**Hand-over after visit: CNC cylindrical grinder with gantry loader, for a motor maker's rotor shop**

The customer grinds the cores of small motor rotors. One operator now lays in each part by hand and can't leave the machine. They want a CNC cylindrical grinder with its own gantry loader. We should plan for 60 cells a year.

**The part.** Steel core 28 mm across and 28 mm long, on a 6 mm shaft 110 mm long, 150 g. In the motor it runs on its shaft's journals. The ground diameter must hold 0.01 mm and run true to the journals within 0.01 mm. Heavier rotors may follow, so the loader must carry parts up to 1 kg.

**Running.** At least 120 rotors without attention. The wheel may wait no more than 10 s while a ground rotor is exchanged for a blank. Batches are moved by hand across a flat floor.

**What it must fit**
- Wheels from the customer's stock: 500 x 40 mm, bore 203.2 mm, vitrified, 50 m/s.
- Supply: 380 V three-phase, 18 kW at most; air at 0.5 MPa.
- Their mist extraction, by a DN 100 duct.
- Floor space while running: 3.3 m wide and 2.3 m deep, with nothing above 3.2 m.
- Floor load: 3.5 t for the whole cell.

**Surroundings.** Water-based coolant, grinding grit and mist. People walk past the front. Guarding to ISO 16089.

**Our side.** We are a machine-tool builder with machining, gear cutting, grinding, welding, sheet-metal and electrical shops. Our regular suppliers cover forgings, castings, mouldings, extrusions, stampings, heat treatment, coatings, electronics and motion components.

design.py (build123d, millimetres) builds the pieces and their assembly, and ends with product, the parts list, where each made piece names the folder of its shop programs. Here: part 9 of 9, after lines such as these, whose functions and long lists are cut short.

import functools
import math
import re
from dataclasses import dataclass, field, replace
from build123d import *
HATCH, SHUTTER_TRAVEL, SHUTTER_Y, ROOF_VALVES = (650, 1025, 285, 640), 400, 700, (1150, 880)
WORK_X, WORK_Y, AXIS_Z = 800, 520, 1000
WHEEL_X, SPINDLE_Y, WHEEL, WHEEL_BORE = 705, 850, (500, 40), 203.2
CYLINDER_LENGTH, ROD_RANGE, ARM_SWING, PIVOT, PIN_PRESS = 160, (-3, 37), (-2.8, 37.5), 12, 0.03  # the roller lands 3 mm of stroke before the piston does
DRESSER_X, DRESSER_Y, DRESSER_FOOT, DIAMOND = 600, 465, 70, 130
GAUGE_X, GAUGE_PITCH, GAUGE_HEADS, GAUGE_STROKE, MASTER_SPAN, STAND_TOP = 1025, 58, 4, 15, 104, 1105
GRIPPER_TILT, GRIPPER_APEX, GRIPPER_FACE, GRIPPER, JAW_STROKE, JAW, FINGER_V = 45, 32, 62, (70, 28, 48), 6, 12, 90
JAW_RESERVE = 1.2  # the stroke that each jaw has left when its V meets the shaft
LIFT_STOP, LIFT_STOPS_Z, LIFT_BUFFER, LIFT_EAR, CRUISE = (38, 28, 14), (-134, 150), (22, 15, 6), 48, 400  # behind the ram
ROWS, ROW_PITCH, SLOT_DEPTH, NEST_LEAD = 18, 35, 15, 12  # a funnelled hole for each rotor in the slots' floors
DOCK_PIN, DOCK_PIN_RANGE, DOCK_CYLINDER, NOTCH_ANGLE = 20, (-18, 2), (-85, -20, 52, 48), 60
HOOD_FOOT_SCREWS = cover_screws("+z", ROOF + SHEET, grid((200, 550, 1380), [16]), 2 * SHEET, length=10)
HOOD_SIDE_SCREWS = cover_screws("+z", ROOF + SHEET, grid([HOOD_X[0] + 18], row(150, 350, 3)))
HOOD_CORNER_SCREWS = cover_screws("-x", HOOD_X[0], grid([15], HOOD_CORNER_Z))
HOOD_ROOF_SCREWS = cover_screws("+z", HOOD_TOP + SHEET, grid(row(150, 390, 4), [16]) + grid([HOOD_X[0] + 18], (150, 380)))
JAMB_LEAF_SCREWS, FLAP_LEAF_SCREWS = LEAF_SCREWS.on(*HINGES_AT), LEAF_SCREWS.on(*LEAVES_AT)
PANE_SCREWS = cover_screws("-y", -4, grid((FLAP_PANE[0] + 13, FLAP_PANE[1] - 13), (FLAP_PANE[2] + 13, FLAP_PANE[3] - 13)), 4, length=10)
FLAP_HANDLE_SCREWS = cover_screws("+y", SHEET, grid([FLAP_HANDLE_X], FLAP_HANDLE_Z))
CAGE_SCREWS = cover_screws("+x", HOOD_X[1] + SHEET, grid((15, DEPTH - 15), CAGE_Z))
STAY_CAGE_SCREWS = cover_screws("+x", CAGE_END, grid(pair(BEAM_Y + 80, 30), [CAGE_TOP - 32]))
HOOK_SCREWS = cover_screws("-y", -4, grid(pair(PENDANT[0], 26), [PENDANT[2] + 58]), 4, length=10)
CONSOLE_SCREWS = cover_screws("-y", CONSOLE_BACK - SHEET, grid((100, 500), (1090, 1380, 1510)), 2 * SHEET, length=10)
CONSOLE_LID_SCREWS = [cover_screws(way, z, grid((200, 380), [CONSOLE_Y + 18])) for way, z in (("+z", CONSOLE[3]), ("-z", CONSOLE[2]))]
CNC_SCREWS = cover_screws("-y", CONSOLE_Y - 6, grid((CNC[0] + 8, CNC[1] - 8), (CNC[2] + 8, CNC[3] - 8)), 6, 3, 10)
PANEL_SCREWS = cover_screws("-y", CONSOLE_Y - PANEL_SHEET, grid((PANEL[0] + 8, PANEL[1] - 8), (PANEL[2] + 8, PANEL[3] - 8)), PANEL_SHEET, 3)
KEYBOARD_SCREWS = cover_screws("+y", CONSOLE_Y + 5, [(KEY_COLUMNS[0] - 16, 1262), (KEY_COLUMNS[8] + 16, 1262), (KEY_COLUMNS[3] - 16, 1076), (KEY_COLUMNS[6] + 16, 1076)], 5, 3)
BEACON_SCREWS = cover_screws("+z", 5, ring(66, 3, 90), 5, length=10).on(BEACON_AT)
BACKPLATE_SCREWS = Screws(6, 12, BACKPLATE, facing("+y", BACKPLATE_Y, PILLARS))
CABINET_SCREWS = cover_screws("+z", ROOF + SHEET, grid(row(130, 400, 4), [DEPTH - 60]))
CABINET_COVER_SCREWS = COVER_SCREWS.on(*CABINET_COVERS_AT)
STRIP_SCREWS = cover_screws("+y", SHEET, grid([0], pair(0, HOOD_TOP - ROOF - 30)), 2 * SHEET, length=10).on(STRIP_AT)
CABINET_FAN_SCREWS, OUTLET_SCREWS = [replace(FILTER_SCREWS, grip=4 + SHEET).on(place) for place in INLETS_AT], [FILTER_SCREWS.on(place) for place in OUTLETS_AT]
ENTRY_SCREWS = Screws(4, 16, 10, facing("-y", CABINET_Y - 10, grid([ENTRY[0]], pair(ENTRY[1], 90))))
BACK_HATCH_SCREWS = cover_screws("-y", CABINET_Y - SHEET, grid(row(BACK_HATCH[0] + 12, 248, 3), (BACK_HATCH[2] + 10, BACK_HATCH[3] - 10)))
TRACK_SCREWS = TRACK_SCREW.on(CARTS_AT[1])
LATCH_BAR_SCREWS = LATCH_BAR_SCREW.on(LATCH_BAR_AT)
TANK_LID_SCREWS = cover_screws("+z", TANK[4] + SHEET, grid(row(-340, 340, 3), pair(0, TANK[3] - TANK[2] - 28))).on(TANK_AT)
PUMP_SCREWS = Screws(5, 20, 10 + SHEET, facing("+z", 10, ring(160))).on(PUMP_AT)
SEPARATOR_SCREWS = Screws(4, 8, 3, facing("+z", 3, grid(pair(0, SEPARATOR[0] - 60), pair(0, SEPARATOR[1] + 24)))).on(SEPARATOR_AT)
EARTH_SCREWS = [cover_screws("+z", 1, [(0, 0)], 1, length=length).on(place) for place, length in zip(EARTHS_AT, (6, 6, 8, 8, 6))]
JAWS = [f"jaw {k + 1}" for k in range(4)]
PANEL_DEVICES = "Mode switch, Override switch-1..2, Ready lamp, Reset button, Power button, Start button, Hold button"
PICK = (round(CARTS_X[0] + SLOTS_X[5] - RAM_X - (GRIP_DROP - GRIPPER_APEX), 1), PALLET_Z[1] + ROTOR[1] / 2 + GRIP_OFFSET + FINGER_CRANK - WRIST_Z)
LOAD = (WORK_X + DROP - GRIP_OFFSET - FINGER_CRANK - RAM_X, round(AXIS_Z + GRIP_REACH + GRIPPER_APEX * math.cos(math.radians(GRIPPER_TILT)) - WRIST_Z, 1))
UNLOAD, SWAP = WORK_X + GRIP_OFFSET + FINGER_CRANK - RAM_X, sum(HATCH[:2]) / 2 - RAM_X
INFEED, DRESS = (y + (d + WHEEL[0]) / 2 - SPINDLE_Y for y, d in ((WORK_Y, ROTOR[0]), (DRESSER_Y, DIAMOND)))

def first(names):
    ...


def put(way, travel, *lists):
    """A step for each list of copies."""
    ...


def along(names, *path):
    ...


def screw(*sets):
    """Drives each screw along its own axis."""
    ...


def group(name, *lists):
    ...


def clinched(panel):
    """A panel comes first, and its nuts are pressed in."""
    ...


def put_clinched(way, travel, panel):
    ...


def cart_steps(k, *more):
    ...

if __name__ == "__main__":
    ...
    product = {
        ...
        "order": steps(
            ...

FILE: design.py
            group("cabinet", clinched("Cabinet shell"), put("-x", 20, "Cabinet left end"), put_clinched("+x", 20, "Cabinet right end"), put("-x", 20, "Earth lug-2"), screw(EARTH_SCREWS[1]), put("+y", 340, "Backplate pillar-1..6", "@backplate"), screw(BACKPLATE_SCREWS),
                  put("-x", 50, "Isolator, Supply gland"), along("Ring nut-11, Gland nut", (40, 0, 0), (0, 160, 0)), put("-y", 20, "Back hatch, Cable entry, Console cable seal"), screw(BACK_HATCH_SCREWS, ENTRY_SCREWS)),
            put("+y", 350, "@cabinet"), screw(CABINET_SCREWS), put("+z", 20, "Dresser cable seal, Work drive cable seal, Feed cable seal, Spindle cable seal"),
            *[group(f"cabinet cover {k}", clinched(f"Cabinet cover-{k}"), put("-y", 20, f"Cabinet fan-{k}"), put("+y", 20, f"Air filter-{k}, Air filter-{k + 2}"), screw(CABINET_FAN_SCREWS[k - 1], OUTLET_SCREWS[k - 1])) for k in (1, 2)],
            put("+y", 60, "@cabinet cover 1", "@cabinet cover 2", "Cover strip"), screw(CABINET_COVER_SCREWS, STRIP_SCREWS),
            group("upper door", clinched("Upper door"), put("-y", 20, "Upper pane, Loop handle"), screw(PANE_SCREWS, FLAP_HANDLE_SCREWS)),
            group("hood front", clinched("Hood front"), put("-y", 20, "Clinch stud-1..2"), put("+y", 40, "Door catch", "Nut M4-1..2"), put("-y", 40, "@upper door", "Hinge-1..2, Hinge leaf-1..2"), screw(JAMB_LEAF_SCREWS, FLAP_LEAF_SCREWS)),
            put_clinched("+z", 1100, "Hood side"), put("-y", 100, "@hood front"), screw(HOOD_SIDE_SCREWS, HOOD_FOOT_SCREWS, HOOD_CORNER_SCREWS), put("+z", 550, "Hood roof"), screw(HOOD_ROOF_SCREWS),
            group("cage", clinched("Cage front"), put("+y", 40, "Cage side", "Cage rear")), put("+x", 1200, "@cage"), screw(CAGE_SCREWS, STAY_CAGE_SCREWS),
            put("-y", 80, "Console plate"), put_clinched("-y", 80, "Console box"), screw(CONSOLE_SCREWS), put("-y", 200, "Console grommet"), put("+z", 1000, "Beacon foot, Beacon lamp", "Vent plug"), screw(BEACON_SCREWS), along("Ring nut-10", (0, 0, -40), (0, -150, 0)),
            group("operator panel", first("Operator panel"), put("+y", 20, "Keyboard"), screw(KEYBOARD_SCREWS), put("-y", 50, PANEL_DEVICES, "Emergency stop, Stop collar"), put("+y", 50, "Ring nut-1..9")),
            group("console lid", clinched("Console lid"), put("-y", 90, "Console trim", "CNC, CNC screen, CNC keys", "@operator panel"), screw(CNC_SCREWS, PANEL_SCREWS)),
            put("-y", 90, "@console lid"), screw(*CONSOLE_LID_SCREWS), put("-y", 250, "Pendant hook"), screw(HOOK_SCREWS), along("Pendant, Pendant screen, Pendant keys, Pendant stop", (0, 0, 18), (0, -250, 0)),
            cart_steps(0, put("+z", 100, "Rotor-1..9")), [{**put("-y", 1200, "@cart 1")[0], "aside": {"Dock pin-1": [DOCK_PIN_RANGE[0], 0, 0]}}],
            cart_steps(1, put("+z", 40, "Roller track"), along("Latch bar", (-120, 0, 0), (0, 0, -300)), screw(TRACK_SCREWS, LATCH_BAR_SCREWS)), put("-y", 1200, "@cart 2"),
            group("tank lid", clinched("Tank lid"), put("+z", 300, "Coolant pump, Magnetic separator, Earth lug-5"), screw(PUMP_SCREWS, SEPARATOR_SCREWS, EARTH_SCREWS[4]), put("-z", 20, "Nut M5-3..6")),
            group("tank", clinched("Tank trough"), put("-x", 300, "Tank weir-1"), put("+x", 300, "Tank weir-2"), put("-x", 20, "Tank end-1"), put("+x", 20, "Tank end-2"),
                  put("+z", 350, "@tank lid", "Filter basket"), screw(TANK_LID_SCREWS)),
            put("+y", 100, "@tank"),
        ),
        "show": [
            # The right gripper picks a blank
            {"move": {"traverse": PICK[0], "pitch": 90, **dict.fromkeys(JAWS, JAW_STROKE)}, "seconds": 0.4},
            {"move": {"lift": PICK[1]}, "seconds": 0.4},
            {"move": dict.fromkeys(JAWS[2:], JAW_RESERVE), "seconds": 0.1},
            {"move": {"lift": 0}, "seconds": 0.3},
            {"move": {"lift": CRUISE, "pitch": -GRIPPER_TILT}, "seconds": 0.4},
            {"move": {"traverse": SWAP, "shutter": SHUTTER_TRAVEL, "drive arm": ARM_SWING[1]}, "seconds": 0.85},
            # The left one takes the ground rotor out, and the right one lays the blank in the V rests
            {"move": {"swivel": -90}, "seconds": 0.25},
            {"move": {"traverse": UNLOAD}, "seconds": 0.1},
            {"move": {"lift": LOAD[1]}, "seconds": 0.4},
            {"move": dict.fromkeys(JAWS[:2], JAW_RESERVE), "seconds": 0.1},
            {"move": {"lift": CRUISE}, "seconds": 0.4},
            {"move": {"traverse": SWAP}, "seconds": 0.1},
            {"move": {"swivel": 90}, "seconds": 0.5},
            {"move": {"traverse": LOAD[0]}, "seconds": 0.1},
            {"move": {"lift": LOAD[1]}, "seconds": 0.4},
            {"move": dict.fromkeys(JAWS[2:], JAW_STROKE), "seconds": 0.1},
            {"move": {"lift": CRUISE}, "seconds": 0.4},
            {"move": {"traverse": SWAP}, "seconds": 0.1},
            {"move": {"swivel": 0, "drive arm": 0}, "seconds": 0.25},
            # The wheel grinds to the gauge and is dressed, while the loader goes back and the dock steps the cart on
            {"move": {"shutter": 0, "traverse": 0, "Z": WHEEL_X - WORK_X, "wheel": 720, "roller": 90, "dresser": 720}, "seconds": 0.7},
            {"move": {"X": INFEED, "gauge": GAUGE_STROKE, "swivel": 180, "index": 2 * ROW_PITCH, "wheel": 1440, "roller": 180, "dresser": 1440}, "seconds": 0.4},
            {"move": {"X": 0, "gauge": 0, "swivel": 0, "wheel": 1800, "roller": 270, "dresser": 1800}, "seconds": 0.3},
            {"move": {"Z": WHEEL_X - DRESSER_X, "pitch": 0, "wheel": 2160, "roller": 360, "dresser": 2160}, "seconds": 0.3},
            {"move": {"X": DRESS, "lift": 0, "wheel": 2880, "dresser": 2880}, "seconds": 0.4},
        ],
        "spec": {"grams": 3050000, "volts": 380, "watts": 18000},
    }
